**Hand-over after the visit: gantry palletizing robot for heavy foil rolls**

The buyer builds packing cells for foil slitting plants and wants 20 gantries a year. Each one takes rolls of aluminium foil from a raised slitter conveyor and lays them in cradle pallets. Today two men do this with a hoist.

**The rolls**
- Up to 300 kg and 300 mm across, 1,500 to 1,650 mm long, on 3 inch cores.
- The wound surface must not be touched.
- A core may lie up to 10 mm lower than taught.

**The work**
- 2.8 m of travel at 1.0 m/s, with the roll lying across the travel. Lifting at 0.4 m/s.
- The core's axis stays between 1.65 and 2.0 m above the floor.
- Two shifts a day in a hall with foil dust. A fitter comes once a month.

**The place**
- Floor area 4.2 by 5.5 m, clear height 4.3 m.
- At least 2.3 m free between the legs, for the pallet truck.
- No more than 3.6 t on the slab.

**Connections**
- 400 V three-phase, 7.5 kW of motors, air at 6 bar.
- The buyer supplies the cabinet with the motor drives, the fence and the light curtains. He wants one electrical plug and one air hose at a leg.

**Safety**
- A roll must stay up and stay gripped if power or air fails.
- Emergency stops to EN ISO 13850, in reach at every corner.

**Cost**
- Our factory cost should stay under €60,000 each, without the cabinet.

**Our shop**
- We are steel fabricators and machine builders. The long milling table takes 2.4 m of work at one setting, and the press brake folds 1.25 m. We cut no gears.

# The design

**What the roll asks for**

The wound surface is out of bounds, so the roll has to hang by its core. Each end then carries 150 kg, or 1.47 kN. I estimate the rams and gripper at 365 kg and the bridge at 760 kg. The lift therefore carries 665 kg (6.5 kN), and the travel moves 1,425 kg.

**One long beam on two rams**

A single ram in the middle would be cheaper. But if a cradle snags one end of a 1,650 mm roll with 500 N, the ram sees 500 × 0.825 = 412 N m of twist, about 3.4 kN across a 120 mm tube. Two rams 1,520 mm apart turn the same twist into 271 N each. I take two rams on a travelling bridge, with one gripper beam under them.

The side beams stand 3,150 mm apart. This lets the 2,350 mm gripper rise between them and leaves 2,560 mm between the foot covers.

**Keeping both rams level**

With a servo for each ram, a lag of 50 ms at 0.4 m/s is 20 mm of tilt, and a second motor and drive must be paid for. One 4.5 kW servo in the middle drives both rams through a 25:1 gearbox with two outputs, couplings, cross shafts and keyed pinions.

- **Force:** 14.3 N m × 25 × 0.9 / 0.0318 m = 10 kN, against 6.5 kN of weight.
- **Speed:** 3,000 rpm / 25 × 200 mm a turn = 400 mm/s.
- **Shafts:** at the 18 kN peak each pinion takes 287 N m. That is 45 MPa in its 32 mm seat, keyway ignored. The pinion also overhangs its bearing by about 50 mm, and 9 kN there bends the 35 mm shaft with about 107 MPa, reversing at every turn, so I choose 42CrMo4. Fatigue at the keyway and the step is still to be calculated.

Each ram is a 120 mm square S355 tube with a 12.5 mm wall, guided on its front and outer faces by two size 25 blocks each. The blocks stand only 125 mm apart. At the bottom of the stroke, the roll alone puts 150 kg × 2 m/s² × 1.54 m / 0.125 m = 3.7 kN on a block if one pair takes it all. A stop from 1 m/s within the end stops' 75 mm averages 6.7 m/s² and more than triples this. The rams and gripper add their own share. A taller housing would ease this, and 0.45 m is free above the rams. The short base stays open: the blocks' static load and their life in two shifts must be worked out with all masses, and the housing raised if they fall short.

**Driving a bridge 3 m wide**

A drive on one rail only would push 2.8 kN at 1,575 mm from the middle. That is 4.4 kN m on saddle blocks 560 mm apart, or 7.9 kN of side load. So each side has its own 1.5 kW servo, 10:1 reducer and pinion. Together they give 2 × 4.8 × 10 × 0.95 / 0.0318 = 2.87 kN, which I rate at 2.8 kN, or 2 m/s². A 2.8 m run takes about 3.3 s.

At each end of the travel, two hydraulic absorbers stop the bridge. Each takes about 670 J (half of 712 J of motion, plus 315 J from the drives at their peak) and is rated for 1,130 J.

**Stiffness without weight**

The side beams are 250 mm square tube with a 10 mm wall. Half the moving weight, 7 kN at mid-span, bends one by 0.6 mm. A 16 mm wall would add 0.4 t and use up the mass limit. Instead, 6 mm diaphragms stiffen the beams over the column walls.

The bridge has two 120 × 160 × 6 mm tubes. Full payload tilts their ends by 0.3 mrad, which would twist the guide blocks. The bridge's feet are therefore ground while it is ballasted to half payload, which leaves 0.15 mrad either way. They stand 3,150 mm apart, so the 2.4 m table needs two settings; how to keep these true to each other isn't settled.

**Finding a core that lies low**

Each jaw carries a chromed C45 spigot, 64 mm across, with a 15° nose 20 mm long. The nose is 53 mm at its tip, so it enters a 76 mm core that lies 11 mm low. Wedging half a roll up the cone takes about 1.5 kN at a friction of 0.6. A 63 mm cylinder pulls 1.68 kN at 6 bar; a 50 mm one gives 0.99 kN and would stall. But the pressure switch lets the axes run from 5 bar, where the 63 mm cylinder pulls only 1.40 kN, less its friction. The nose must become slimmer: 10° over 30 mm would need 1.28 kN. Servo jaws would also do the job, but air costs less.

Two racks on one pinion keep the jaws centred. With ±100 mm each, the noses open to 1,710 mm and the pads close to 1,436 mm. A sprung pad on each jaw is pushed back by the roll's end, and a switch sees it home.

**When power or air fails**

All three servos have brakes. Behind each ram, a spring-closed catcher grips a rod and holds 20 kN against 3.3 kN. Each jaw cylinder has a spring-closed lock of 2.4 kN, more than the cylinder's own pull. Air holds catchers and locks open, through valves that vent without power, so losing either closes them. Each column has a stop button 1.35 m above the floor, on the face that looks out of the cell at the front or rear. On the front columns' rear faces, a button could be reached only from inside the cell.

**Twenty a year from a fabrication shop**

No tooling pays at this volume. Frames are sawn tube and laser-cut S235, welded and stress relieved; the seats are machined and the holes tapped afterwards. The rail seats come in two lengths of 2,225 mm to suit the long table. Folded trays and troughs are at most 1,249 mm long to suit the press brake. Housing plates are ground and milled, with grooves and dowels that keep a hard stop from shifting walls and guide blocks. Jaws are milled aluminium, because they hang at the end of the lift.

Gears, racks, rails, bearings, couplings, cylinders, catchers and absorbers are bought.

**Dust, lines and grease**

Bellows cover the tracks, rams and jaw guides. All lines from the cabinet start at one coded connector on the rear right column, and the air unit sits above it. All but the column's own leads climb inside it to a terminal box, where the lines of the track's energy chain plug in. A second chain feeds the left ram's top; bus cable and hoses drop through the ram to a duct over the gripper. A pump greases the track and ram guides and the felt pinions on the racks; the branches from block to block aren't in the model yet. The jaw guides are greased by hand.

**Building and reaching it**

1. Stand and prop the columns; bolt on the side beams and the shimmed ties; then drill in the anchors. Until these hold, a column or beam can tip onto the fitters: on its levelling screws, a 190 kg column goes over at a push of 190 × 9.81 × 0.115 / 2.4 = 89 N at its top. So two push-pull props from the fitters' kit hold each column until its anchors are tight. They stand at right angles, clamped to the tube 1.8 m up and screwed to the slab 1 m away, inside the frame. Beams and ties stay in their slings until they are bolted.
2. Fit rails, racks, stops, saddles and the track bellows. Lower the bridge onto the left saddle's dowels, run it along the rails and tighten the right side.
3. Set the travel pinions' backlash with their adjusting screws.
4. Fit the lift drive, then each ram, built with its housing and bellows on the bench.
5. Hang the gripper and add the lines.

The cross shafts lift out between split coupling hubs, and the felt pinions of the travel come off with the pinion guards.

**Check against the brief**

| Target | Verdict |
|---|---|
| 300 kg | Met by the drives' ratings; ram guides to be calculated and tested, because of their short base |
| Rolls 1,500 to 1,650 mm long | Met: 1,436 to 1,710 mm |
| Rolls 300 mm across | Fit under the beam; the jaw switches' cable loops hang only about 25 mm above the roll, to be tested over the jaws' stroke |
| Surface untouched | Met by the grip: core and end faces only; open for the cable loops, which must be clipped higher if they touch |
| Core 10 mm low | Nose reaches 11 mm; the force margin is a tenth at 6 bar and gone at 5, so the nose must change and be tested |
| 2.8 m at 1.0 m/s | Met: 3.3 m between buffers, 2.96 m before the slow zones |
| Lift at 0.4 m/s, axis 1.65 to 2.0 m | Met: 1.56 to 2.06 m, slow in the last 45 mm; the housing lids are to be tested for a stop at full speed |
| 4.2 × 5.5 m, 4.3 m high | Met: 3.75 × 4.93 m, 3.85 m with the rams up |
| 2.3 m between legs | Met: 2.56 m |
| 3.6 t | Narrow, to be weighed: specified at 2.83 t from the main sections, but all pieces together come to about 3.3 t, or just under 3.6 t with a roll; if it weighs more, or the ram housings are raised, the drive and housing plates must be lightened |
| 400 V, 7.5 kW, 6 bar, one plug, one hose | Met: 4.5 + 2 × 1.5 kW, one connector and one air unit |
| Roll held without power or air | Met by the ratings; to be tested |
| EN ISO 13850 | Met in layout: a button on every column, facing out of the cell; reach to be tested |
| Dust, monthly service | To be tested; the hand-greased jaw guides set the interval |
| €60,000 | Not costed: bought parts and shop hours must be priced before release; served by the single lift servo, the air-driven jaws and the tube and laser-cut frames |

design.py (build123d, millimetres) builds the pieces and their assembly, and ends with product, the parts list, where each made piece names the folder of its shop programs. Its other words: bodies: what moves as one, the first standing still; joins: how the copies of a body hold; joints: a tree, each at 0 in the pose drawn; stops: copies that meet at the end of a range; couples: gears, screws, belts and cables; springs: their two ends; cables: drawn only; order: each copy with the way it comes from, and how far; show: about six seconds of the product at work; stands: false if it is held, hung or bolted down; mounted: what a wall, door or bench holds; slings: cloth or cord fast to two bodies; carries: the load of its use; yearly: how many are made in a year; spec: the ratings, loads, sizes and flows of such a product; drives: what moves each axis; tools: tool points with their payload. Part 1 of 6:

FILE: design.py
"""Gantry palletizing robot: four columns, two tracks, a travelling bridge, two rams on one lift drive, and a gripper beam with two jaws."""

import math
from functools import cache

from build123d import *


LEFT, RIGHT = SIDES = (-1, 1)
HAND = {LEFT: "left", RIGHT: "right"}
UP, DOWN, FRONT, BACK, EAST, WEST = (0, 0, 1), (0, 0, -1), (0, -1, 0), (0, 1, 0), (1, 0, 0), (-1, 0, 0)
STANDING, HANGING = (Align.CENTER, Align.CENTER, Align.MIN), (Align.CENTER, Align.CENTER, Align.MAX)


def both(half, middle=0):
    return middle - half, middle + half


def row(count, pitch, middle=0):
    return tuple(middle + pitch * (k - (count - 1) / 2) for k in range(count))


def grid(xs, ys, zs):
    """Every point with one of these x, y and z; each is a number or a tuple."""
    xs, ys, zs = (v if isinstance(v, tuple) else (v,) for v in (xs, ys, zs))
    return [(x, y, z) for x in xs for y in ys for z in zs]


def shifted(points, way, by=1):
    return [tuple(Vector(p) + Vector(way) * by) for p in points]


# Metric screws: coarse pitch, tap drill, clearance hole, counterbore; socket head and its key; hexagon, its head and nut; nylon-insert nut; washer
PITCH = {4: 0.7, 5: 0.8, 6: 1, 8: 1.25, 10: 1.5, 12: 1.75, 16: 2, 20: 2.5}
TAP_DRILL = {4: 3.3, 5: 4.2, 6: 5, 8: 6.8, 10: 8.5, 12: 10.2, 16: 14, 20: 17.5}
CLEAR = {4: 4.5, 5: 5.5, 6: 6.6, 8: 9, 10: 11, 12: 13.5, 16: 17.5, 20: 22}
COUNTERBORE = {4: 8, 6: 11, 8: 15, 10: 18, 12: 20, 16: 25}
SOCKET_HEAD = {4: (7, 3), 5: (8.5, 4), 6: (10, 5), 8: (13, 6), 10: (16, 8), 12: (18, 10), 16: (24, 14)}
BUTTON_HEAD = {4: (7.6, 2.2, 2.5), 5: (9.5, 2.75, 3), 6: (10.5, 3.3, 4), 8: (14, 4.4, 5)}
HEXAGON = {5: (8, 3.5, 4.7), 10: (16, 6.4, 8.4), 12: (18, 7.5, 10.8), 16: (24, 10, 14.8), 20: (30, 12.5, 18)}
INSERT_NUT = {5: 6.2}
WASHER = {10: (10.5, 20, 2), 12: (13, 24, 2.5), 20: (21, 37, 3)}
HEAVY_WASHER = (13, 30, 6)  # DIN 7349
COUNTERSINK = 2.24  # ISO 10642 head, in diameters
DOWEL, DOWEL_SEAT, PLUG_WELD, VENT, CABLE_WAY, GROMMET_HOLE, LEAD_IN = 12, 13, 14, 7, 50, 22, 1

# Columns; origin on the floor, under the column's axis
SPAN, BAY = 3150, 4300
COLUMN, COLUMN_WALL, COLUMN_R, COLUMN_TOP = 250, 7, 16, 2380
COLUMN_HOLE, COLUMN_HOLE_Z = 35, 950
BASE, BASE_T, ANCHOR_HOLE, GROUT_WINDOW = 450, 25, 26, 210
ANCHORS, LEVELLERS = grid(both(185), both(185), BASE_T), grid(both(185), both(115), BASE_T)
RIB_T, RIB_FOOT, RIB_TOP, RIB_SCREWS = 12, 90, 75, (30, 60)
FOOT_W, FOOT_D, FOOT_H, FOOT_T, FOOT_BEND = 470, 510, 225, 2, 75
HEAD_W, HEAD_D, HEAD_T, HEAD_WINDOW = 400, 500, 20, 210
GUSSET_T, GUSSET_H, GUSSET_AT, GUSSET_LONG, GUSSET_SHORT, GUSSET_TOE = 10, 190, 100, 110, 62, 15
HEAD_BOLT_Y = 212
SIDE_BOLTS, MIDDLE_BOLTS = grid(both(168), (*both(HEAD_BOLT_Y), *both(58)), HEAD_T), grid(0, both(HEAD_BOLT_Y), HEAD_T)
HEAD_DOWELS = [(168, 155, HEAD_T), (-168, -155, HEAD_T)]
EARTH_Z, INLET_Z, AIR_UNIT_Z = 340, 500, 1000  # on the back of the rear right column
STOP_BUTTON_Z = 1350  # on the front of the front columns and the back of the rear ones
INLET_CUTOUT = (74, 88, 6)  # for a size 32B bulkhead housing
INLET_HOLES, AIR_UNIT_HOLES, STOP_BUTTON_HOLES = grid(both(32.5), both(55), 0), grid(both(38), 20, 0), grid(both(43), 0, 0)
AIR_ENTRY_Z = AIR_UNIT_Z + 150

# Tracks; origin in the middle of the side beam's top, +x outward
BEAM, BEAM_WALL, BEAM_R, BEAM_L = 250, 10, 15, 4800
TRACK_Z = COLUMN_TOP + 2 * HEAD_T + BEAM
DIAPHRAGM, DIAPHRAGM_T, DIAPHRAGM_WINDOW = BEAM - 2 * BEAM_WALL - 1, 6, 150
TIE_W, TIE_H, TIE_WALL, TIE_R, TIE_Y, TIE_Z = 200, 100, 4, 10, 2285, -157
TIE_FLANGE_W, TIE_FLANGE_H, TIE_FLANGE_T, TIE_PAD_T, TIE_WINDOW = 220, 156, 12, 15, (160, 80, 15)
TIE_SHIM_T = 3  # picked from 1 to 5, to set the rails' gauge
TIE_FACE = BEAM / 2 + TIE_PAD_T + TIE_SHIM_T + TIE_FLANGE_T
TIE_L = SPAN - 2 * TIE_FACE
TIE_HOLES = grid(0, both(35), both(63))
TIE_WAY_Y = 2295  # the stop cables cross through the ties
COVER_OUT, COVER_IN, COVER_TOP, TRACK_PLEAT, TRACK_PLEATS, STIFFENER_T = 122, -226, 130, 33, 64, 1.5  # depth and number of the pleats
END_PLATE_T, END_PLATE_STEP, END_PLATE_BOTTOM = 4, (-140, -107), -245
END_PLATE_HOLES = grid(both(BEAM / 2 - BEAM_WALL / 2), 0, both(62, -BEAM / 2))
TRACK_FRAME_HOLES = [*grid(row(4, 106, -53), 0, COVER_TOP - 14), (COVER_IN + 14, 0, -73)]
CLOTH, FRAME_T, FRAME_M = 1, 4, 4  # bellows fabric, end frames and their thread; the fabric is really 0.4 thick
DRIP_L, DRIP_T, DRIP_X, DRIP_Z, DRIP_LIP, DRIP_BACK, DRIP_NOTCH = BEAM_L / 4, 2, -230, -104, 48, 76, (42, 232)
COVER_FEET, FRAME_LIFT = (DRIP_Z + DRIP_T, 0), 3  # the bellows stand on the tray's floor and on the beam; their steel ends run clear of both
DRIP_HOLES = grid(-BEAM / 2, both(335), -40)
STRIP_T, STRIP_Z, STRIP_L = 2.5, (-35, 60), BEAM_L / 2 - 2
STRIP_HOLES = grid(BEAM / 2, row(5, 560), -24)
FLAG_W, FLAG_T, TRAVEL_FLAG, LIFT_FLAG, FLAG_Z = 25, 15, 250, 70, -58  # with the gap, four switch ranges lie free before the wall
SCANNER_Y, SCANNER_Z, SCANNER_W, SCANNER_H, SCANNER_T = -1000, -185, 96, 110, 3
SCANNER_HOLES = grid(BEAM / 2, SCANNER_Y - 35, both(30, SCANNER_Z))
SCANNER, SCANNER_AT, SCANNER_TAPS = 80, (52, 0, -15), grid((-28, -3), 0, both(28))  # behind its bracket

# Ball guides: rail width, height, waist, hole pitch, hole, counterbore, its depth; block top, gap, width, body, flange, length, steel length, holes along and across, thread, its depth
GUIDE_35 = dict(wr=34, hr=29, waist=25, pitch=80, hole=9, head=14, sink=12, h=48, gap=7.5, w=100, body=68, flange=18, lc=112.4, lb=80, bx=62, by=82, m=10, deep=18)
GUIDE_25 = dict(wr=23, hr=22, waist=16.6, pitch=60, hole=7, head=11, sink=9, h=40, gap=5.5, w=48, body=48, flange=10, lc=84, lb=58, bx=35, by=35, m=6, deep=8)
TRACK_RAIL_L, RAIL_SEAT_W, RAIL_SEAT_T, SEAT_STOCK = 4220, 60, 16, 4  # the blocks stay on the rail through the absorbers' stroke
GROOVE_PLAY = 0.04  # of rails, blocks and walls in the grooves that locate them

# End stops: each absorber takes 350 J of bridge and load at 1 m/s and 315 J of the drives' peak, with 11 kN
ABSORBER_D, ABSORBER_L, ABSORBER_BODY, ABSORBER_STROKE, ABSORBER_BUTTON, ABSORBER_NUT = 45, 246, 145, 75, (35, 15), (57, 9.5)
ABSORBER_Y, ABSORBER_Z, STOP_BORE = 2060, 65, 45.5
STOP_Y, STOP_T, STOP_H, STOP_TOE, STOP_FOOT = 2185, 40, 78, 60, 20
STOP_HOLES, STOP_PINS = grid(both(17), -45, STOP_FOOT), grid(both(22), -22, STOP_FOOT)
RAIL_SEAT_L = STOP_Y + STOP_T

# Helical racks and pinions, module 3, 200 mm a turn
MODULE, TEETH, TOOTH_PITCH, PRESSURE_ANGLE, BACKLASH = 3, 20, 10, 20, 0.2
PINION_R = TEETH * TOOTH_PITCH / (2 * math.pi)
HELIX = math.acos(math.pi * MODULE / TOOTH_PITCH)
FLANK = math.atan(math.tan(math.radians(PRESSURE_ANGLE)) / math.cos(HELIX))
RACK, RACK_BACK, RACK_HOLE, RACK_PITCH, TRACK_RACK_L, TRACK_RACKS = 29, 26, 17, 125, 1000, 4
RACK_PIN, RACK_PIN_L, RACK_PIN_INSET = 8, 40, 35  # ISO 8752
PINION_FACE, PINION_L, PINION_HUB, PINION_BORE, CAP_D, CAP_T = 30, 48, 50, 32, 40, 9
KEY_W, KEY_H, KEY_SEAT, KEY_HUB, PINION_KEY, SHAFT_KEY = 10, 8, 5, 3.3, 40, 45  # DIN 6885 A
RACK_X, RACK_Y, RACK_SEAT_X, RACK_SEAT_W, RACK_SEAT_T = -106, 250, -85, 30, 26
RACK_SEAT_L = TRACK_RACKS * TRACK_RACK_L // 2
PINION_X = RACK_X - PINION_R
FELT_TEETH, FELT_BORE, FELT_COLLAR, FELT_HEAD, FELT_PLAY, FELT_Y, FELT_Z = 15, 12, 20, (18, 7), 0.2, 275, 202
FELT_STAND = {"Travel": 11.3, "Lift": 5.6}  # the collar's height
FELT_R = PINION_R * FELT_TEETH / TEETH

# Saddles; x as on the track, y from the rams' axis, z from the saddle's underside
RAM_X, RAM_Y = 760, 585
SADDLE_Z = TRACK_Z + RAIL_SEAT_T + GUIDE_35["h"]
SADDLE_T, SADDLE_X, SADDLE_Y, SADDLE_WING, SADDLE_EAR = 24, (-110, 140), (-349, 459), (-240, 300), (150, 40, 70)
SADDLE_BLOCKS, SADDLE_PLATE_T, SADDLE_PLATE_LEG, MOTOR_Y, SADDLE_BORE = both(280), 6, -140, 375, 110
SADDLE_END_HOLES = grid(both(55), 0, SADDLE_T / 2)
MOTOR_PLATE_X, MOTOR_PLATE_W, MOTOR_PLATE_T, SLOT_PLAY = (-100, 120), 145, 20, 8
MOTOR_SLOTS = grid(both(82), both(45), MOTOR_PLATE_T)  # beside the reducer's flange, in reach of a straight socket
GUARD_T, GUARD_Y, GUARD_Z = 3, (240, 452), (-53, 22)
GUARD_HOLES = grid(SADDLE_WING[0], both(62, MOTOR_Y), SADDLE_T / 2)
LUG_X, LUG_W, LUG_L = 5, 20, 70
LUG_HOLES = grid(0, both(23), MOTOR_PLATE_T)
REDUCER, REDUCER_PILOT, REDUCER_NOSE, REDUCER_H, REDUCER_PCD, TRAVEL_RATIO = 101, 90, 30, 125, 120, 10
TRAVEL_SERVO = dict(side=130, pilot=110, pcd=145, m=8, shaft=22, length=165)
SWITCH_PLATE_W, SWITCH_PLATE_T, SWITCH_D, TRAVEL_SWITCH_L, LIFT_SWITCH_L, JAW_SWITCH_L, SWITCH_GAP = 60, 6, 12, 22, 45, 100, 2
SWITCH_PLATE_HOLES = grid(SADDLE_EAR[0], both(18), SADDLE_T / 2)

# Bridge; x from the middle, y from the rams' axis
GIRDER_W, GIRDER_H, GIRDER_WALL, GIRDER_R, GIRDER_L, GIRDER_Y, GIRDER_CAP_T = 120, 160, 6, 12, 3330, (-250, 235), 5
BRIDGE_MID = sum(GIRDER_Y) / 2
SHOE_T, SHOE_X, SHOE_W, SHOE_BAY = 20, (-420, 115), 585, (-115, 385)
SHOE_WINDOW = (100, 280)
SHOE_HOLES, SHOE_DOWELS = grid(both(85), row(3, 135), SHOE_T), [(85, 68, SHOE_T), (-85, -68, SHOE_T)]
GIRDER_Z = SADDLE_Z + SADDLE_T + SHOE_T
CROSS, CROSS_WALL, CROSS_X, CROSS_DROP = 100, 4, (1120, SPAN / 2), 14
PAD_T, PAD_L, PAD_W, PAD_X, PAD_Y, MID_PAD, MID_PAD_Y = 15, 430, 90, 685, (-245, 230), (140, 50), (-225, 215)
BELLY_L, BELLY_W, BELLY_T = 810, 90, 20
DECK_Z = GIRDER_Z + GIRDER_H + PAD_T
JACK_X, JACK_W, JACK_T, JACK_Z = 552, 92, 20, (-104, 25)
JACK_NUT_PLATE, JACK_NUT_Z = (84, 72, 10), -63
JACK_HOLES, JACK_SCREWS = grid(both(30), 0, both(26, JACK_NUT_Z)), grid(both(30), 0, 10)
SHELF_X, SHELF_Y, SHELF_T = (-140, 680), (195, 615), 6
BOX_AT, BOX, BOX_H, BOX_HOLES = (382, 475, 0), 200, 120, grid(both(70), both(70), 0)
PUMP_AT, PUMP, PUMP_H, PUMP_FLANGE, PUMP_HOLES = (1195, GIRDER_Y[1], -SHOE_T), 78, 200, 8, grid(both(31), both(31), 0)  # it hangs under the right shoe
CATCHER_VALVE_AT, MANIFOLD_AT = (150, 500, 0), (590, 520, 0)
EARTH_AT, TERMINAL_END = (650, 470, 0), (18.4, 0, 2.8)
TROUGH_L, TROUGH_W, TROUGH_T, TROUGH_Z, TROUGH_LIP, TROUGH_BACK = 1250, 70, 1.5, 50, 35, 75
TROUGH_HOLES = grid(row(3, 500), 0, 62)

# Ram housings; origin on the ram's axis, at the underside of the base
RAM, RAM_WALL, RAM_R, RAM_SEAT, RAM_Z = 120, 12.5, 18, 58, (-493, 577)
BLOCK_GROOVE, WALL_GROOVE, CHEEK_DOWEL, CHEEK_DOWEL_Y = 2, 3, (8, 24), -150  # blocks, walls and cheeks bear on steel, not on friction
PLATE_T, HOUSING_W, HOUSING_TOP = 20, 2 * (RAM_SEAT + GUIDE_25["h"] - BLOCK_GROOVE), 272
WALL_W = HOUSING_W + 2 * WALL_GROOVE
HOUSING_BASE_W, HOUSING_BASE_Y = 280, (-265, 260)
BLOCK_SHIM_T, FRONT_SINK = 2, 13
FRONT_Y, REAR_Y = -RAM_SEAT - GUIDE_25["h"] - BLOCK_SHIM_T - PLATE_T, 105
CHEEK_FOOT, CHEEK_HEAD = -260, -173
LIFT_BLOCKS = (82, 207)
RAM_RAIL_L, RAM_RAIL_Z, RAM_RACK_L, RAM_RACK_Z, RAM_RACK_Y = 780, 152, 670, 142, -46
SHAFT_Y, SHAFT_Z, CHEEK_BORE, PINION_WINDOW, PINION_GAP = RAM_RACK_Y - PINION_R, 122, 90, (54, 80), 3
WALL_SCREW_Z, LID_SCREW_Y, CHEEK_SCREW_Y = (42, 197, 235), (-85, 78), (-225, -75, 60)
HOLD_DOWN, HOUSING_DOWELS = grid(both(60), PAD_Y, PLATE_T), grid(0, PAD_Y, PLATE_T)
CHEEK_DOWELS = grid(both((HOUSING_W + PLATE_T) / 2), CHEEK_DOWEL_Y, PLATE_T)
RAM_WINDOW = [(18, -86), (18, -66), (91, -66), (91, 18), (64, 18), (64, 50), (50, 64), (20, 64), (20, 79)]  # half of the way for ram, rails, rack and flags
RAM_BUFFERS, BUFFER_D, BUFFER_H, BUFFER_STUD = grid(both(73), 64, 0), 30, 30, 20
POST_D, POST_L, POST_TAP, STRIKER_L, STRIKER_TAP = 25, 62, 23, 25, 14
BOOT_W, BOOT_D, BOOT_PLEAT, BOOT_PLEATS, BOOT_FLANGE = 240, 226, 29, (11, 14), 256  # an upper pleat of 2 x 29 opens from 4.3 to 50
BOOT_HOLES, BOOT_FLANGE_HOLES = grid(both(45), both(95), 0), grid(both(70), both(120), 0)
RAM_CAP_T, MAST_HOLES = 10, grid(both(85), -72, 0)
RAM_CAP_HOLES = grid(both(38), both(53.5), 0) + grid(both(50), 50, 0)  # class 12.9 screws, two beside each striker
YOKE_T, YOKE_H, YOKE_WAY, YOKE_WAY_Z, COLLAR_T = 25, 145, 35, -42, 6
YOKE_Z = RAM_Z[0] + YOKE_H / 2
YOKE_HOLES, NECK_Z = grid(0, row(4, 23), 0) + grid(0, both(23), 27), row(3, 45)
COLLAR_Z = RAM_Z[0] + YOKE_H
COLLAR_HOLES = grid(both(RAM_SEAT + YOKE_T / 2), both(35), COLLAR_T)
LIFT_SWITCH_Z, REAR_WINDOW = 200, (90, 110, 110)

CATCHER_AT, CATCHER_D, CATCHER_H, CATCHER_PCD, CATCHER_PORT = (20, 145, PLATE_T), 71, 152, 56, (0, 37, 40)
CATCHER_HOLES = [tuple(Vector(CATCHER_PCD / 2, 0).rotate(Axis.Z, 60 * k)) for k in range(6)]
CATCHER_SWITCHES = grid(both(9), 65, 125)  # released and clamped
CATCH_ROD_D, CATCH_ROD_L, CATCH_EAR, CATCH_NECK = 25, 770, 30, 34
ROD_ANCHOR, ROD_ANCHOR_R, ROD_ANCHOR_HOLES = (70, 30, 25), 7, grid(both(23), 0, 0)
COUPLER_D, COUPLER_L, COUPLER_THREAD = 32, 52, 24  # floating couplers M16 x 1.5, on catcher rods and piston rods

# Lift drive; origin midway between the rams' axes, at the underside of the drive plate
DRIVE_BAND, DRIVE_ARM_X, DRIVE_ARM_Y, DRIVE_MID = (-170, 140), (490, 610), (-255, 260), (100, -245, 240)
DRIVE_HOLES = [*grid(both(JACK_X), (-225, PAD_Y[1]), PLATE_T), *grid(0, MID_PAD_Y, PLATE_T)]
DRIVE_PLAY, DRIVE_SINK = 6, (26, 13)  # sunk slots
GEARBOX_W, GEARBOX_Y, GEARBOX_TOP, GEARHEAD_D, GEARHEAD_TOP, LIFT_SERVO_Z = 150, (-139, 80), 193, 150, 318, 397
GEARBOX_HOLES = grid(both(58), (-120, 60), 0)
GEARHEAD_RATIO, BEVEL_RATIO, HELICAL_RATIO = 5, 10 / 3, 1.5
LIFT_SERVO = dict(side=142, pilot=130, pcd=165, m=10, shaft=28, length=222)
SHAFT_D, CROSS_SHAFT_D, COUPLING_D, COUPLING_L, COUPLING_GRIP, COUPLING_X = 35, 40, 95, 126, 50, (168, 372)
SHAFT_FIT, PILOT_FIT, SHAFT_TAP = 0.02, 0.04, 24  # slip fits in hubs, bearing inserts and pilot bores
CROSS_SHAFT_L = COUPLING_X[1] - COUPLING_X[0] - COUPLING_L + 2 * COUPLING_GRIP
PINION_SHAFT_X = COUPLING_X[1] + COUPLING_L / 2 - COUPLING_GRIP
LIFT_PINION_X = RAM_X - RAM_SEAT - PINION_GAP
PINION_SHAFT_L = LIFT_PINION_X - 1 - PINION_SHAFT_X
BEARING, BEARING_BOLTS, BEARING_FLANGE, BEARING_HUB, BEARING_RING = 117, 92, 16, (90, 34), (46.1, 1.5, 44.4)  # UCF207
CARTRIDGE, CARTRIDGE_PCD, CARTRIDGE_FLANGE, CARTRIDGE_HUB, CARTRIDGE_PILOT, CARTRIDGE_RING_Z = 135, 110, 11, (84, 26), 11, -8  # UCFC207
GRUB_WAYS, GRUB_Z = [(math.cos(a), math.sin(a), 0) for a in both(math.pi / 3)], 39
STAND_X, STAND_W, STAND_TOP, STAND_BORE = 485, 120, 184, 52
STAND_HOLES = grid(PLATE_T / 2, both(35, SHAFT_Y), 0)
HOOD_X, HOOD_L, HOOD_Y, HOOD_W, HOOD_H, HOOD_T, HOOD_FOOT, HOOD_SLOT = 313, 428, -16, 260, 203, 1.5, 20, 44
HOOD_HOLES = grid(both(170), both(HOOD_W / 2 + 13), HOOD_T)

# Gripper; origin in the middle of the beam's underside
GRIPPER_Z, GRIPPER_L, GRIPPER_W = 2275, 2350, 270
SPAR_W, SPAR_H, SPAR_WALL, SPAR_R = 80, 100, 5, 9
SPAR_Y, SPAR_GAP = (GRIPPER_W - SPAR_W) / 2, GRIPPER_W - 2 * SPAR_W
HANGER_W, HANGER_NECK, HANGER_T, HANGER_WAIST, HANGER_R = 268, 176, 20, (130, 188), 30
HANGER_H = DECK_Z + COLLAR_Z - GRIPPER_Z
HANGER_HOLES = grid(row(4, 71), 0, both(29, SPAR_H / 2))
HANGER_NUT_PLATE, HANGER_PLUGS = (240, 82, 12), grid(both(71), 0, SPAR_H / 2)
NECK_HOLES = grid(both(RAM_SEAT + YOKE_T / 2), 0, tuple(HANGER_H - YOKE_H / 2 + z for z in NECK_Z))
SPAR_END_T, SPAR_END_WINDOW = 12, (96, 66, 48)
RUNG_T, RUNG_L, RUNG_X, MID_RUNG_L, RUNG_Z = 15, 140, 495, 320, 2
JAW_RAIL_L, JAW_RAIL_X, JAW_SEAT_W, JAW_SEAT_T = 540, 880, 40, 10
SLIDE_Z = SPAR_H + JAW_SEAT_T + GUIDE_25["h"]
SLIDE_L, SLIDE_W, SLIDE_T, SLIDE_BLOCKS, WIPER_T = 180, 250, 25, both(46), 4
BULKHEAD_X, BULKHEAD_T, BULKHEAD_WAY = 500, 12, (80, 26)
JAW_COVER_W, JAW_PLEAT, JAW_PLEATS = 266, 12, (20, 16)
JAW_FRAME_HOLES, WIPER_HOLES = grid(0, both(60), SLIDE_Z - 7), grid(0, both(55), SLIDE_Z + SLIDE_T / 2)
JAW_X, JAW_T, JAW_W, JAW_TIP, JAW_HEAD, JAW_SHOULDER, JAW_R = 861, 65, 100, -522, 88, -130, 11
SLIDE_X = JAW_T - JAW_HEAD / 2  # from the jaw's inner face
JAW_HOLES = grid(both(25, SLIDE_X), both(30), SLIDE_Z)
SPIGOT_Z, SPIGOT_D, SPIGOT_L, SPIGOT_COLLAR, SPIGOT_PILOT, SPIGOT_FIT, SPIGOT_SINK = -463, 64, 106, (72, 31), (40, 12), 0.1, 40
SPIGOT_LEAD, SPIGOT_TAPER = 20, 15  # finds a 3 inch core that lies 11 low, and wedges its half of the load up with 1.5 kN at a friction of 0.6
SPIGOT_NOSE = SPIGOT_D - 2 * SPIGOT_LEAD * math.tan(math.radians(SPIGOT_TAPER))
FEELER_GAP, FEELER_T, FEELER_W, FEELER_Z = 51, 12, 106, (-525, -291)
ROD_D, ROD_L, ROD_HEAD, BUSH, RODS = 8, 90, (13, 5.5), (12, 20), grid(0, both(36), (-503, -305))  # ISO 7379 shoulder screws
SPRING_WIRE, SPRING_D, SPRING_COILS, SPRING_FREE = 1, 11, 18, 70  # four springs give 37 to 76 N
BUSH_PRESS, BUSH_BORE = 0.05, 8.3  # the play lets four rods run in four bushes
JAW_SWITCH_Z, CLIP_X, CLIP_Z, CLIP_PITCH, CLIP_T = -340, 45, -331, 16, 2
HANGER_CLIPS, SPAR_CLIPS, JAW_LEAD_Z = both(120), both(290), SPAR_H / 2  # hold the load switches' leads on the back of the gripper
BORE, STROKE, BARREL, BARREL_L, BARREL_CAP, BARREL_BOLTS, BARREL_COLLAR, ROD_LOCK = 63, 200, 75, 321, 40.5, 56.5, (45, 27), 70  # ISO 15552 cylinder with a rod lock on its nose
PISTON_ROD, ROD_OUT, ROD_THREAD, LOCK_NUT, CYLINDER_Y, CYLINDER_Z, CYLINDER_PLATE_T = 20, ROD_LOCK + 37, 32, 8, 11, 60, 15
G18, G14, G38, G18_PITCH, G_PITCH = 9.728, 13.157, 16.66, 0.907, 1.337  # pipe threads G1/8, G1/4 and G3/8
CYLINDER_X = JAW_X + JAW_T - JAW_HEAD - COUPLER_L - LOCK_NUT - STROKE / 2 - ROD_OUT
CYLINDER_HOLES = grid(0, both(BARREL_BOLTS / 2), both(BARREL_BOLTS / 2))
PORTS = grid((-BARREL_CAP / 2, BARREL_CAP / 2 - BARREL_L), 0, BARREL / 2)
LOCK_PORT, LOCK_SWITCH, JAW_SENSOR = (ROD_LOCK / 2, -22, BARREL / 2), (ROD_LOCK / 2, 20, BARREL / 2 + 11), (236, 14, 10)
VALVE, COIL_PLUG, VALVE_AT, VALVE_HOLES = (87, 35, 22), 92.5, (400, -30), grid(both(11), -13, 0)
SINGLE_OUTLET, VALVE_OUTLETS, MANIFOLD_OUTLETS = (grid(row(count, 22.5), VALVE[1] / 2, VALVE[2] / 2) for count in (1, 2, 3))
VALVE_INLET, EXHAUSTS, GAUGE_PORT = grid(0, -VALVE[1] / 2, VALVE[2] / 2), grid(both(22.5), -VALVE[1] / 2, VALVE[2] / 2), (-30, -2, VALVE[2])
LEDGE_X, LEDGE_Y, LEDGE_T, LEDGE_HOLES = 325, (-60, 40), 5, grid(BULKHEAD_X + BULKHEAD_T / 2, both(25), 0)
DUCT, DUCT_WALL, DUCT_X, DUCT_Y, DUCT_Z, DUCT_OUTLETS, DUCT_HOLE = 40, 3, (-565, 348), 113, 260, (-440, -150), 25
STILT_X, STILT_W, STILT_T, STILT_FOOT = 328, 30, 5, 34
IO_MODULE, IO_HOLES, IO_COVER_L, IO_COVER_D, IO_COVER_H, IO_COVER_T = (150, 30, 50), grid(both(65), 0, 40), 176, 55, 93, 1.5
IO_COVER_HOLES, IO_SLOT = grid(both(60), 25, SPAR_H), (110, 24, 5)

# Each jaw draws a rack past one pinion on the middle rung, so the load stays centred
SYNC_MODULE, SYNC_TEETH, SYNC_RACK, SYNC_RACK_L, SYNC_PLAY, SYNC_TAP = 2, 26, 20, 250, 0.2, 15
SYNC_R = SYNC_MODULE * SYNC_TEETH / 2
DRAW_D, DRAW_Y, DRAW_Z, DRAW_TAP = 14, -36, 40, 24
DRAW_L = JAW_X + JAW_T - JAW_HEAD - SYNC_RACK_L / 2
SYNC_GUIDE, SYNC_POCKET, SYNC_COVER_T = (110, 102), 58, 4
SYNC_FLOOR = DRAW_Z - (SYNC_RACK + SYNC_PLAY) / 2 - RUNG_Z - RUNG_T
SYNC_TOP = SYNC_FLOOR + SYNC_RACK + SYNC_PLAY
SYNC_LANES, SYNC_HOLES = both(SYNC_R - SYNC_MODULE + SYNC_RACK / 2), grid(both(42), both(12), SYNC_TOP)

# Energy chains: width, height, link pitch, bend radius, links in the moving and in the fixed run
TRACK_CHAIN = dict(w=130, h=40, pitch=56, r=125, moving=3, fixed=30)
RAM_CHAIN = dict(w=66, h=34, pitch=44, r=80, moving=11, fixed=3)
LINK_T, CHAIN_END_T = 8, 8
TRAY_Y, TRAY_L, TRAY_W, TRAY_T, TRAY_Z, TRAY_LIP, TRAY_BACK, TRACK_CHAIN_X = 10, 1140, 170, 2.5, -110, 35, 60, 215
TRAY_HOLES = grid(0, row(3, 450), -40)

# The lines of the column end in a box on the right beam, over a hand hole; those of the chain plug into it
TRACK_BOX_AT, TRACK_BOX, TRACK_BOX_WALL, TRACK_BOX_LUG = (BEAM / 2, BAY / 2, -120), (150, 240, 160), 1.5, 3
TRACK_BOX_HOLES, HAND_HOLE, FLOOR_HOLE, BUNDLE_PITCH, PLUG_L = grid(0, both(130), both(65)), 92, 80, 21, 50
TERMINAL_STRIP = grid(25, 100, row(5, 12))

ARM_Y, ARM_W, ARM_T, ARM_X = 410, 80, 5, (50, 125, 290)
ARM_HOLES = grid(80, both(22, ARM_Y), SADDLE_T)
CABLE_SHELF_T, CABLE_SHELF_D, CABLE_SHELF_Z, CABLE_SHELF_HOLES = 2, 176, (106, 161), TRACK_FRAME_HOLES[:4]
CABLE_TIES, CABLE_TIE_SLOT = grid(row(3, 140, (COVER_IN + COVER_OUT) / 2), (40, 165), CABLE_SHELF_Z[1]), (6, 4)
RAM_CHAIN_X, MAST_T, MAST_W, MAST_H, MAST_D, RAM_CHAIN_TOP = -203, 5, 80, 115, 45, 505
STAY_T, STAY_Z, STAY_HOLES = 5, (80, 200), grid(-72, REAR_Y, (95, 145))

# Ranges, from buffer to buffer
TRAVEL = (BAY / 2 - ABSORBER_Y - (RAM_Y + SADDLE_Y[0] - SADDLE_PLATE_T), BAY / 2 + ABSORBER_Y - (RAM_Y + SADDLE_Y[1] + SADDLE_PLATE_T))
LIFT = (HOUSING_TOP + BUFFER_H + STRIKER_L - RAM_Z[1], -POST_L - BUFFER_H - COLLAR_Z - COLLAR_T)
FEELER_TRAVEL = FEELER_GAP - SPIGOT_COLLAR[1]

# The flags reach their switches this far before the buffers, and from there the axes only creep; stopping from full speed takes 125 and 29
TRAVEL_LEAD, LIFT_LEAD = 170, 45
TRAVEL_FLAGS = (BAY / 2 - RAM_Y - TRAVEL[0] + TRAVEL_FLAG / 2 - TRAVEL_LEAD, BAY / 2 - RAM_Y - TRAVEL[1] - TRAVEL_FLAG / 2 + TRAVEL_LEAD)
LIFT_FLAGS = (LIFT_SWITCH_Z - LIFT[0] + LIFT_FLAG / 2 - LIFT_LEAD, LIFT_SWITCH_Z - LIFT[1] - LIFT_FLAG / 2 + LIFT_LEAD)


# ---------------------------------------------------------------- features

def facing(points, normal):
    return [Plane(p, z_dir=normal).location for p in points]


def frame(origin, x, z):
    return Plane(origin, x_dir=x, z_dir=z).location


def slab(xs, ys, zs, mode=Mode.ADD):
    with Locations((min(xs), min(ys), min(zs))):
        Box(*(max(v) - min(v) for v in (xs, ys, zs)), align=Align.MIN, mode=mode)


def boss(points, normal, d, height):
    with Locations(*facing(points, normal)):
        Cylinder(d / 2, height, align=STANDING)


def disc(d, z0, z1, mode=Mode.ADD):
    with Locations((0, 0, z0)):
        Cylinder(d / 2, z1 - z0, align=STANDING, mode=mode)


def drilled(points, normal, d, depth):
    with Locations(*facing(points, normal)):
        Cylinder(d / 2, depth, align=HANGING, mode=Mode.SUBTRACT)


def tapped_blind(points, normal, m, depth, pitch=None):
    drilled(points, normal, m, depth)
    drilled(points, normal, m - pitch if pitch else TAP_DRILL[m], depth + 3 * (pitch or PITCH[m]))


def counterbored(points, normal, m, depth, sink=None):
    drilled(points, normal, CLEAR[m], depth)
    drilled(points, normal, COUNTERBORE[m], sink or m + 1)


def countersunk(points, normal, m, depth):
    drilled(points, normal, CLEAR[m], depth)
    with Locations(*facing(points, normal)):
        Cone(m / 2, COUNTERSINK * m / 2, (COUNTERSINK - 1) * m / 2, align=HANGING, mode=Mode.SUBTRACT)


def prism(plane, corners, height, r=0, mode=Mode.ADD):
    with BuildSketch(plane, mode=Mode.PRIVATE) as outline:
        Polygon(*corners, align=None)
        if r:
            fillet(outline.vertices(), r)
    extrude(outline.sketch, amount=height, dir=plane.z_dir, mode=mode)


def slotted(points, travel, width, depth, angle=0):
    """Slots down from these points, along x or at an angle to it."""
    with BuildSketch(Plane.XY.offset(points[0][2]), mode=Mode.PRIVATE) as slots:
        with Locations(*[p[:2] for p in points]):
            SlotCenterToCenter(travel, width, rotation=angle)
    extrude(slots.sketch, amount=-depth, mode=Mode.SUBTRACT)


def rounded(plane, w, h, r, height, at=(0, 0), mode=Mode.ADD):
    with BuildSketch(plane, mode=Mode.PRIVATE) as outline:
        with Locations(at):
            RectangleRounded(w, h, r)
    extrude(outline.sketch, amount=height, mode=mode)


def hexagon(across, z0, z1, mode=Mode.ADD):
    with BuildSketch(Plane.XY.offset(z0), mode=Mode.PRIVATE) as outline:
        RegularPolygon(across / 2, 6, major_radius=False)
    extrude(outline.sketch, amount=z1 - z0, mode=mode)


def turned(*corners):
    with BuildSketch(Plane.XZ, mode=Mode.PRIVATE) as outline:
        Polygon(*corners, align=None)
    revolve(outline.sketch, Axis.Z)


def box_tube(plane, w, h, wall, r, length):
    """Hollow section, centred on the plane."""
    with BuildSketch(plane, mode=Mode.PRIVATE) as section:
        RectangleRounded(w, h, r)
        RectangleRounded(w - 2 * wall, h - 2 * wall, r - wall, mode=Mode.SUBTRACT)
    extrude(section.sketch, amount=length / 2, both=True)


def keyseat(d, z, length):
    """DIN 6885 seat on the +x side of a shaft along z."""
    with BuildSketch(Plane((d / 2 - KEY_SEAT, 0, z), x_dir=UP, z_dir=EAST), mode=Mode.PRIVATE) as slot:
        SlotOverall(length, KEY_W)
    extrude(slot.sketch, amount=KEY_SEAT, mode=Mode.SUBTRACT)


def keyed_bore(d, z0, z1):
    disc(d, z0, z1, Mode.SUBTRACT)
    slab((0, d / 2 + KEY_HUB), both(KEY_W / 2), (z0, z1), Mode.SUBTRACT)


def fold(sheet, t, at, out, width, angle, length, outline=None):
    """A bend of inside radius t and its flange, on a sheet that lies on the plane. at: the middle of the edge; out: the way off that edge; a positive angle folds up. Gives the flange's plane."""
    way = sheet.x_dir * out[0] + sheet.y_dir * out[1]
    root = Plane(sheet.from_local_coords(at), x_dir=way.cross(sheet.z_dir), z_dir=sheet.z_dir)
    axis = Axis(root.from_local_coords((0, 0, 2 * t if angle > 0 else -t)), root.x_dir * math.copysign(1, angle))
    with BuildSketch(Plane(root.from_local_coords((0, 0, t / 2)), x_dir=root.x_dir, z_dir=way), mode=Mode.PRIVATE) as edge:
        Rectangle(width, t)
    revolve(edge.sketch, axis, abs(angle))
    turn = Axis((0, 0, 0), axis.direction)
    flange = Plane(axis.position + (root.origin - axis.position).rotate(turn, abs(angle)), x_dir=root.x_dir, z_dir=root.z_dir.rotate(turn, abs(angle)))
    prism(flange, outline or [(-width / 2, 0), (width / 2, 0), (width / 2, length), (-width / 2, length)], t)
    return flange


def block_holes(guide):
    return grid(both(guide["bx"] / 2), both(guide["by"] / 2), guide["h"])


def rail_row(guide, length, middle=0):
    return row(length // guide["pitch"], guide["pitch"], middle)


def rack_row(length, middle=0):
    return row(length // RACK_PITCH, RACK_PITCH, middle)


def rack_pins(length, middle=0):
    return both(length / 2 - RACK_PIN_INSET, middle)


def flag_row(length, middle=0):
    return both(length / 2 - 15, middle)


def bolt_square(pcd, z):
    return grid(both(pcd / math.sqrt(8)), both(pcd / math.sqrt(8)), z)


def chain_end_holes(chain):
    return grid(0.7 * chain["pitch"], both(chain["w"] / 4), chain["h"] / 2 + CHAIN_END_T)


def on_back(points, z):
    """A fitting's holes, on the back of a column."""
    return [(x, COLUMN / 2, z + y) for x, y, _ in points]


# ---------------------------------------------------------------- columns

def column_tube(face):
    """face: the side that carries the stop button, -1 for that of the large hole."""
    with BuildPart() as column:
        box_tube(Plane.XY.offset((BASE_T + COLUMN_TOP) / 2), COLUMN, COLUMN, COLUMN_WALL, COLUMN_R, COLUMN_TOP - BASE_T)
        drilled([(0, -COLUMN / 2, COLUMN_HOLE_Z)], FRONT, COLUMN_HOLE, COLUMN_WALL)
        drilled([(0, face * COLUMN / 2, STOP_BUTTON_Z)], (0, face, 0), GROMMET_HOLE, COLUMN_WALL)
        drilled([(x, face * y, z) for x, y, z in on_back(STOP_BUTTON_HOLES, STOP_BUTTON_Z)], (0, face, 0), 5, COLUMN_WALL)
    return column.part


def make_column():
    return column_tube(-1)


def make_front_left_column():
    return column_tube(1)


def make_feed_column():
    with BuildPart() as column:
        add(column_tube(1))
        rounded(Plane.XZ.offset(-COLUMN / 2), *INLET_CUTOUT, COLUMN_WALL, (0, INLET_Z), Mode.SUBTRACT)
        drilled([(0, COLUMN / 2, AIR_ENTRY_Z)], BACK, GROMMET_HOLE, COLUMN_WALL)
        drilled(on_back(INLET_HOLES, INLET_Z) + on_back(AIR_UNIT_HOLES, AIR_UNIT_Z), BACK, 5, COLUMN_WALL)
        drilled([(0, COLUMN / 2, EARTH_Z)], BACK, 6, COLUMN_WALL)
    return column.part


def make_base_plate():
    with BuildPart() as plate:
        rounded(Plane.XY, BASE, BASE, 15, BASE_T)
        rounded(Plane.XY, GROUT_WINDOW, GROUT_WINDOW, 30, BASE_T, mode=Mode.SUBTRACT)
        drilled(ANCHORS, UP, ANCHOR_HOLE, BASE_T)
        drilled(LEVELLERS, UP, 16, BASE_T)
    return plate.part


def make_base_rib():
    high = FOOT_H - FOOT_T - BASE_T
    with BuildPart() as rib:
        prism(Plane.XZ.offset(-RIB_T / 2), [(12, 0), (RIB_FOOT, 0), (RIB_TOP, high), (0, high), (0, 12)], RIB_T)  # the corner clears the column's weld
        tapped_blind(grid(RIB_SCREWS, 0, high), UP, 6, 12)
    return rib.part


def make_foot_cover():
    """One half, from the seam toward +y."""
    t, bend = FOOT_T, math.radians(FOOT_BEND)
    setback = 2 * t * math.tan(bend / 2)
    x, y, seam = FOOT_W / 2 - setback, FOOT_D / 2 - setback, 0.5
    slant = (FOOT_H - 2 - 2 * t + t * math.cos(bend)) / math.sin(bend)
    flare = t * math.sin(bend) + slant * math.cos(bend) - 0.3
    with BuildPart() as cover:
        slab(both(x), (seam, y), (0, t))
        rounded(Plane.XY, COLUMN + 4, COLUMN + 4, COLUMN_R + 2, t, mode=Mode.SUBTRACT)
        w, d = x - 0.5, (y - 0.5 - seam) / 2
        fold(Plane.XY, t, (0, y), (0, 1), 2 * w, -FOOT_BEND, slant, [(-w, 0), (w, 0), (x + flare, slant), (-x - flare, slant)])
        for side in SIDES:
            fold(Plane.XY, t, (side * x, seam + d), (side, 0), 2 * d, -FOOT_BEND, slant, [(-side * d, 0), (side * d, 0), (side * d, slant), (-side * (d + 0.5 + flare), slant)])
        drilled([(0, COLUMN / 2 + r, t) for r in RIB_SCREWS], UP, CLEAR[6], t)
    return cover.part


def head_flange(middle_hole, dowel_depth):
    with BuildPart() as plate:
        rounded(Plane.XY, HEAD_W, HEAD_D, 5, HEAD_T)
        rounded(Plane.XY, HEAD_WINDOW, HEAD_WINDOW, 30, HEAD_T, mode=Mode.SUBTRACT)  # cable way
        drilled(SIDE_BOLTS, UP, CLEAR[20], HEAD_T)
        drilled(MIDDLE_BOLTS, UP, middle_hole, HEAD_T)
        drilled(HEAD_DOWELS, UP, DOWEL, dowel_depth)
    return plate.part


def make_head_plate():
    return head_flange(CLEAR[20], DOWEL_SEAT + 1)


def make_beam_pad():
    """Tapped under the beam, where no bolt's head could be held."""
    return head_flange(20, HEAD_T)


def gusset(reach):
    with BuildPart() as plate:
        prism(Plane.XZ.offset(-GUSSET_T / 2), [(0, -12), (0, -GUSSET_H), (GUSSET_TOE, -GUSSET_H), (reach, -GUSSET_TOE), (reach, 0), (12, 0)], GUSSET_T)
    return plate.part


def make_long_gusset():
    return gusset(GUSSET_LONG)


def make_short_gusset():
    return gusset(GUSSET_SHORT)


# ---------------------------------------------------------------- tracks

def at_stops(points, z):
    return [(x, end * (STOP_Y + y), z) for end in SIDES for x, y, _ in points]


def seat_holes(z):
    """Those of rail and stops, by diameter: they go through the rail's seat and the beam's wall together."""
    return (8, grid(0, rail_row(GUIDE_35, TRACK_RAIL_L), z)), (12, at_stops(STOP_HOLES, z)), (RACK_PIN, at_stops(STOP_PINS, z))  # size 35 rail: M8 at 80


def side_beam():
    with BuildPart() as beam:
        box_tube(Plane((0, 0, -BEAM / 2), x_dir=EAST, z_dir=FRONT), BEAM, BEAM, BEAM_WALL, BEAM_R, BEAM_L)
        for end in SIDES:
            drilled(grid(0, both(HEAD_BOLT_Y, end * BAY / 2), -BEAM), DOWN, 20, BEAM_WALL)
            drilled(shifted(TIE_HOLES, (-BEAM / 2, end * TIE_Y, TIE_Z)), WEST, 10, BEAM_WALL)
            drilled(shifted(STRIP_HOLES, BACK, end * BEAM_L / 4), EAST, 6, BEAM_WALL)
            tapped_blind(shifted(END_PLATE_HOLES, BACK, end * BEAM_L / 2), (0, end, 0), 5, 14)
        for d, points in seat_holes(0):
            drilled(points, UP, d, BEAM_WALL)
        drilled([p for y in row(4, DRIP_L) for p in shifted(DRIP_HOLES, BACK, y)], WEST, 6, BEAM_WALL)
        drilled(grid(-BEAM / 2, both(TIE_WAY_Y), TIE_Z), WEST, GROMMET_HOLE, BEAM_WALL)
        drilled([(0, -BAY / 2, -BEAM)], DOWN, GROMMET_HOLE, BEAM_WALL)
    return beam.part


def make_left_side_beam():
    with BuildPart() as beam:
        add(side_beam())
        drilled([p for y in TRAVEL_FLAGS for p in grid(BEAM / 2, flag_row(TRAVEL_FLAG, y), FLAG_Z)] + SCANNER_HOLES, EAST, 6, BEAM_WALL)
        drilled([(0, BAY / 2, -BEAM)], DOWN, GROMMET_HOLE, BEAM_WALL)
        drilled([SCANNER_WAY], EAST, GROMMET_HOLE, BEAM_WALL)
    return beam.part


def make_right_side_beam():
    with BuildPart() as beam:
        add(side_beam())
        drilled([(0, BAY / 2, -BEAM)], DOWN, FLOOR_HOLE, BEAM_WALL)
        drilled([TRACK_BOX_AT], EAST, HAND_HOLE, BEAM_WALL)
        drilled(shifted(TRACK_BOX_HOLES, TRACK_BOX_AT), EAST, 6, BEAM_WALL)
        drilled([p for y in row(3, TRAY_L, TRAY_Y) for p in shifted(TRAY_HOLES, (BEAM / 2, y, TRAY_Z))], EAST, 6, BEAM_WALL)
    return beam.part


def make_diaphragm():
    """Stiffens the side beam over a column's wall."""
    with BuildPart() as plate:
        with BuildSketch(Plane.XZ) as outline:
            Rectangle(DIAPHRAGM, DIAPHRAGM)
            chamfer(outline.vertices(), 12)
            RectangleRounded(DIAPHRAGM_WINDOW, DIAPHRAGM_WINDOW, 30, mode=Mode.SUBTRACT)
        extrude(amount=DIAPHRAGM_T / 2, both=True)
    return plate.part


def rail_seat_cuts():
    """The rail's groove, and the stop's pad."""
    stock = (RAIL_SEAT_T, RAIL_SEAT_T + SEAT_STOCK)
    return (both((GUIDE_35["wr"] + GROOVE_PLAY) / 2), (0, TRACK_RAIL_L / 2), stock), (both(RAIL_SEAT_W / 2), (TRACK_RAIL_L / 2, RAIL_SEAT_L), stock)


def make_rail_seat():
    # The seats are in two lengths, as the long table takes only half a beam at a time
    with BuildPart() as seat:
        slab(both(RAIL_SEAT_W / 2), (0, RAIL_SEAT_L), (0, RAIL_SEAT_T + SEAT_STOCK))
        for cut in rail_seat_cuts():
            slab(*cut, Mode.SUBTRACT)
        for d, points in seat_holes(RAIL_SEAT_T):
            drilled([p for p in points if p[1] > 0], UP, d, RAIL_SEAT_T)
    return seat.part


def rack_seat_pins():
    return [p for y in both(TRACK_RACK_L / 2) for p in grid(RACK_X + RACK_HOLE - RACK_SEAT_X, rack_pins(TRACK_RACK_L, y), RACK_SEAT_T)]


def make_rack_seat():
    with BuildPart() as seat:
        slab(both(RACK_SEAT_W / 2), both(RACK_SEAT_L / 2), (0, RACK_SEAT_T))
        tapped_blind(grid(RACK_X + RACK_HOLE - RACK_SEAT_X, rack_row(RACK_SEAT_L), RACK_SEAT_T), UP, 8, 18)  # module 3 rack: M8 at 125
        drilled(rack_seat_pins(), UP, RACK_PIN, DOWEL_SEAT + 1)
    return seat.part


def make_stop_block():
    with BuildPart() as block:
        slab(both(RAIL_SEAT_W / 2), (0, STOP_T), (0, STOP_H))
        slab(both(RAIL_SEAT_W / 2), (-STOP_TOE, 0), (0, STOP_FOOT))
        drilled(STOP_HOLES, UP, CLEAR[12], STOP_FOOT)
        drilled(STOP_PINS, UP, RACK_PIN, STOP_FOOT)
        drilled([(0, 0, ABSORBER_Z - RAIL_SEAT_T)], FRONT, STOP_BORE, STOP_T)  # absorber M45 x 1.5, between two nuts
    return block.part


def make_tie():
    with BuildPart() as tie:
        box_tube(Plane.YZ, TIE_W, TIE_H, TIE_WALL, TIE_R, TIE_L)
    return tie.part

def make_tie_flange():
    with BuildPart() as flange:
        rounded(Plane.YZ, TIE_FLANGE_W, TIE_FLANGE_H, 5, TIE_FLANGE_T)
        drilled(TIE_HOLES, WEST, CLEAR[10], TIE_FLANGE_T)
        drilled([(0, 0, 0)], WEST, CABLE_WAY, TIE_FLANGE_T)  # cable way
    return flange.part


def tie_frame(t, hole):
    with BuildPart() as plate:
        rounded(Plane.YZ, TIE_FLANGE_W, TIE_FLANGE_H, 5, t)
        rounded(Plane.YZ, *TIE_WINDOW, t, mode=Mode.SUBTRACT)
        drilled(TIE_HOLES, WEST, hole, t)
    return plate.part


def make_tie_pad():
    return tie_frame(TIE_PAD_T, 10)


def make_tie_shim():
    return tie_frame(TIE_SHIM_T, CLEAR[10])


def make_end_plate():
    step_x, step_z = END_PLATE_STEP
    with BuildPart() as plate:
        prism(Plane.XZ, [(step_x, END_PLATE_BOTTOM), (BEAM / 2 + 3, END_PLATE_BOTTOM), (BEAM / 2 + 3, COVER_TOP), (DRIP_X, COVER_TOP), (DRIP_X, step_z), (step_x, step_z)], END_PLATE_T, 4)
        drilled(END_PLATE_HOLES, BACK, CLEAR[5], END_PLATE_T)
        drilled(TRACK_FRAME_HOLES, BACK, CLEAR[FRAME_M], END_PLATE_T)
    return plate.part


def drip_tray(end):
    """Catches the pinion's grease, and carries and guides the bellows' inner leg; end: the one that is notched for a tie, or 0."""
    t, (notch_w, notch_l) = DRIP_T, DRIP_NOTCH
    lip, wall, length = DRIP_X + 2 * t, -BEAM / 2 - 2 * t, DRIP_L - 1
    floor = Plane.XY.offset(DRIP_Z)
    with BuildPart() as tray:
        slab((lip, wall), both(length / 2), (DRIP_Z, DRIP_Z + t))
        if end:
            slab((wall - notch_w, wall), (end * (length / 2 - notch_l), end * length), (DRIP_Z, DRIP_Z + t), Mode.SUBTRACT)
        fold(floor, t, (lip, 0), (-1, 0), length, 90, DRIP_LIP)
        fold(floor, t, (wall, -end * notch_l / 2), (1, 0), length - abs(end) * notch_l, 90, DRIP_BACK)
        drilled(DRIP_HOLES, EAST, CLEAR[6] + 1, t)
    return tray.part


def make_drip_tray():
    return drip_tray(0)


def make_drip_tray_a():
    return drip_tray(1)


def make_drip_tray_b():
    return drip_tray(-1)


def make_guard_strip():
    """Keeps the bellows' outer leg on the beam."""
    with BuildPart() as strip:
        slab((0, STRIP_T), both(STRIP_L / 2), STRIP_Z)
        drilled(shifted(STRIP_HOLES, WEST, BEAM / 2), WEST, CLEAR[6] + 1, STRIP_T)
    return strip.part


def flag(length):
    with BuildPart() as bar:
        rounded(Plane.XY, length, FLAG_W, 2, FLAG_T)
        countersunk(grid(flag_row(length), 0, FLAG_T), UP, 6, FLAG_T)
    return bar.part


def make_travel_flag():
    return flag(TRAVEL_FLAG)


def make_lift_flag():
    return flag(LIFT_FLAG)


def make_scanner_bracket():
    t = SCANNER_T
    with BuildPart() as bracket:
        slab((0, t), (-55, -t), both(SCANNER_H / 2))
        fold(Plane.YZ, t, (-t, 0), (1, 0), SCANNER_H, 90, SCANNER_W - 2 * t)
        drilled(shifted(SCANNER_HOLES, (BEAM / 2, SCANNER_Y, SCANNER_Z), -1), WEST, CLEAR[6], t)
        countersunk(shifted(shifted(SCANNER_TAPS, SCANNER_AT), BACK, t), BACK, 4, t)
    return bracket.part


def make_chain_tray():
    t, length = TRAY_T, TRAY_L - 1
    floor = Plane.XY.offset(-t)
    with BuildPart() as tray:
        slab((2 * t, TRAY_W), both(length / 2), (-t, 0))
        fold(floor, t, (TRAY_W, 0), (1, 0), length, 90, TRAY_LIP)
        fold(floor, t, (2 * t, 0), (-1, 0), length, -90, TRAY_BACK)
        drilled(TRAY_HOLES, WEST, CLEAR[6] + 1, t)
        drilled(holes_of(TRACK_CHAIN_ENDS[1], TRACK_CHAIN, TRAYS[1]), UP, CLEAR[6], t)
    return tray.part


# ---------------------------------------------------------------- saddles and bridge

def saddle(side):
    (inner, outer), (front, rear), (wing_x, wing_y) = SADDLE_X, SADDLE_Y, SADDLE_WING
    top = lambda points, dx=0, dy=0: [(side * (x + dx), y + dy, SADDLE_T) for x, y, _ in points]
    ear_x, ear_top, ear_root = SADDLE_EAR
    ear = [(outer, -ear_root), (ear_x, -ear_top), (ear_x, ear_top), (outer, ear_root)] if side == LEFT else []  # for the travel switch
    with BuildPart() as plate:
        prism(Plane.XY, [(side * x, y) for x, y in [(inner, front), (outer, front), *ear, (outer, rear), (wing_x, rear), (wing_x, wing_y), (inner, wing_y - 110)]], SADDLE_T, 12)
        drilled(top([(PINION_X, MOTOR_Y, 0)]), UP, SADDLE_BORE, SADDLE_T)
        counterbored([(y, at + x, SADDLE_T) for at in SADDLE_BLOCKS for x, y, _ in block_holes(GUIDE_35)], UP, 10, SADDLE_T)
        drilled(top(SHOE_HOLES, dy=BRIDGE_MID), UP, 12, SADDLE_T)
        drilled(top(MOTOR_SLOTS, PINION_X, MOTOR_Y), UP, 10, SADDLE_T)
        drilled(top(LUG_HOLES, LUG_X, MOTOR_Y), UP, 8, SADDLE_T)
        tapped_blind(shifted(SADDLE_END_HOLES, BACK, front), FRONT, 8, 16)
        tapped_blind(shifted(SADDLE_END_HOLES, BACK, rear), BACK, 8, 16)
        tapped_blind([(side * x, y, z) for x, y, z in GUARD_HOLES], (-side, 0, 0), 6, 13)
        if side == RIGHT:
            drilled(ARM_HOLES, UP, 8, SADDLE_T)
        else:
            drilled([(x, y + BRIDGE_MID, SADDLE_T) for x, y, _ in SHOE_DOWELS], UP, DOWEL, DOWEL_SEAT + 1)
            tapped_blind([(-x, y, z) for x, y, z in SWITCH_PLATE_HOLES], WEST, 6, 12)
    return plate.part


def make_left_saddle():
    return saddle(LEFT)


def make_right_saddle():
    return saddle(RIGHT)


def pinion_guard(side):
    """Closes round the travel pinion under the saddle, and carries the felt pinion, which comes off with it."""
    t, (front, rear), (low, high) = GUARD_T, GUARD_Y, GUARD_Z
    wall, tip, floor = SADDLE_WING[0] + t, RACK_X - MODULE - 4, Plane.XY.offset(low)
    with BuildPart() as guard:
        slab((side * wall, side * tip), GUARD_Y, (low, low + t))
        fold(floor, t, (side * wall, (front + rear) / 2), (-side, 0), rear - front, 90, high - low - 2 * t)
        fold(floor, t, (side * (wall + 1 + tip) / 2, front), (0, -1), tip - wall - 1, 90, -low - 4 * t)
        slab(both(3 * t, side * wall), both(5, FELT_Y), (-10, high), Mode.SUBTRACT)  # for the grease line
        drilled([(side * x, y, z) for x, y, z in GUARD_HOLES], (side, 0, 0), CLEAR[6] + 1, t)
        drilled([(side * (RACK_X - FELT_R), FELT_Y, low)], DOWN, CLEAR[8], t)
    return guard.part


def make_left_pinion_guard():
    return pinion_guard(LEFT)


def make_right_pinion_guard():
    return pinion_guard(RIGHT)


def make_saddle_plate():
    """Closes the bellows at the saddle and meets the absorber."""
    low, (inner, outer), leg = SADDLE_Z - TRACK_Z, (z + FRAME_LIFT for z in COVER_FEET), COVER_OUT - TRACK_PLEAT - CLOTH
    with BuildPart() as plate:
        prism(Plane.XZ, [(COVER_IN, inner), (SADDLE_PLATE_LEG, inner), (SADDLE_PLATE_LEG, low - 4), (leg, low - 4), (leg, outer), (COVER_OUT, outer),
                         (COVER_OUT, COVER_TOP), (COVER_IN, COVER_TOP)], SADDLE_PLATE_T, 4)
        drilled(shifted(SADDLE_END_HOLES, UP, low), BACK, CLEAR[8], SADDLE_PLATE_T)
        drilled(TRACK_FRAME_HOLES, BACK, CLEAR[FRAME_M], SADDLE_PLATE_T)
    return plate.part


def make_motor_plate():
    with BuildPart() as plate:
        rounded(Plane.XY, MOTOR_PLATE_X[1] - MOTOR_PLATE_X[0], MOTOR_PLATE_W, 6, MOTOR_PLATE_T, (sum(MOTOR_PLATE_X) / 2, 0))
        disc(REDUCER_PILOT, 0, MOTOR_PLATE_T, Mode.SUBTRACT)  # H7, for the reducer's pilot
        slotted(MOTOR_SLOTS, SLOT_PLAY, CLEAR[10], MOTOR_PLATE_T)
        counterbored(bolt_square(REDUCER_PCD, 0), DOWN, 8, MOTOR_PLATE_T)
        tapped_blind([(MOTOR_PLATE_X[1], 0, MOTOR_PLATE_T / 2)], EAST, 10, 25)
    return plate.part


def make_adjuster_lug():
    """Its screw draws the pinion into the rack."""
    with BuildPart() as lug:
        rounded(Plane.XY, LUG_W, LUG_L, 2, MOTOR_PLATE_T)
        drilled(LUG_HOLES, UP, CLEAR[8], MOTOR_PLATE_T)
        drilled([(LUG_W / 2, 0, MOTOR_PLATE_T / 2)], EAST, CLEAR[10], LUG_W)
    return lug.part


def make_switch_plate():
    low = TRACK_Z + FLAG_Z - SADDLE_Z
    with BuildPart() as plate:
        prism(Plane.YZ, [(-SWITCH_PLATE_W / 2, low - 20), (SWITCH_PLATE_W / 2, low - 20), (SWITCH_PLATE_W / 2, SADDLE_T), (-SWITCH_PLATE_W / 2, SADDLE_T)], SWITCH_PLATE_T, 5)
        drilled(shifted(SWITCH_PLATE_HOLES, WEST, SADDLE_EAR[0]), WEST, CLEAR[6], SWITCH_PLATE_T)
        drilled([(0, 0, low)], WEST, SWITCH_D, SWITCH_PLATE_T)  # M12 x 1
    return plate.part


def make_chain_arm():
    t, (heel, riser, tip) = ARM_T, ARM_X
    holes = holes_of(TRACK_CHAIN_ENDS[0], TRACK_CHAIN, ARM_AT)
    rise = holes[0][2] - 3 * t
    with BuildPart() as arm:
        slab((heel, riser), both(ARM_W / 2), (0, t))
        web = fold(Plane.XY, t, (riser, 0), (1, 0), ARM_W, 90, rise)
        fold(web, t, (0, rise), (0, 1), ARM_W, -90, tip - riser - 3 * t)
        drilled([(x, y - ARM_Y, t) for x, y, _ in ARM_HOLES], UP, CLEAR[8], t)
        drilled(holes, DOWN, CLEAR[6], t)
    return arm.part


def make_cable_shelf():
    """Carries the lines from the track chain across the bellows behind the right saddle."""
    # The lines are tied down through its slots, but the ties are not drawn
    t, (foot, top) = CABLE_SHELF_T, CABLE_SHELF_Z
    with BuildPart() as shelf:
        slab((COVER_IN, COVER_OUT), (t, CABLE_SHELF_D), (top - t, top))
        fold(Plane.XY.offset(top - t), t, ((COVER_IN + COVER_OUT) / 2, t), (0, -1), COVER_OUT - COVER_IN, -90, top - foot - 2 * t)
        slotted(CABLE_TIES, *CABLE_TIE_SLOT, t)
        drilled(CABLE_SHELF_HOLES, BACK, CLEAR[FRAME_M], t)
    return shelf.part
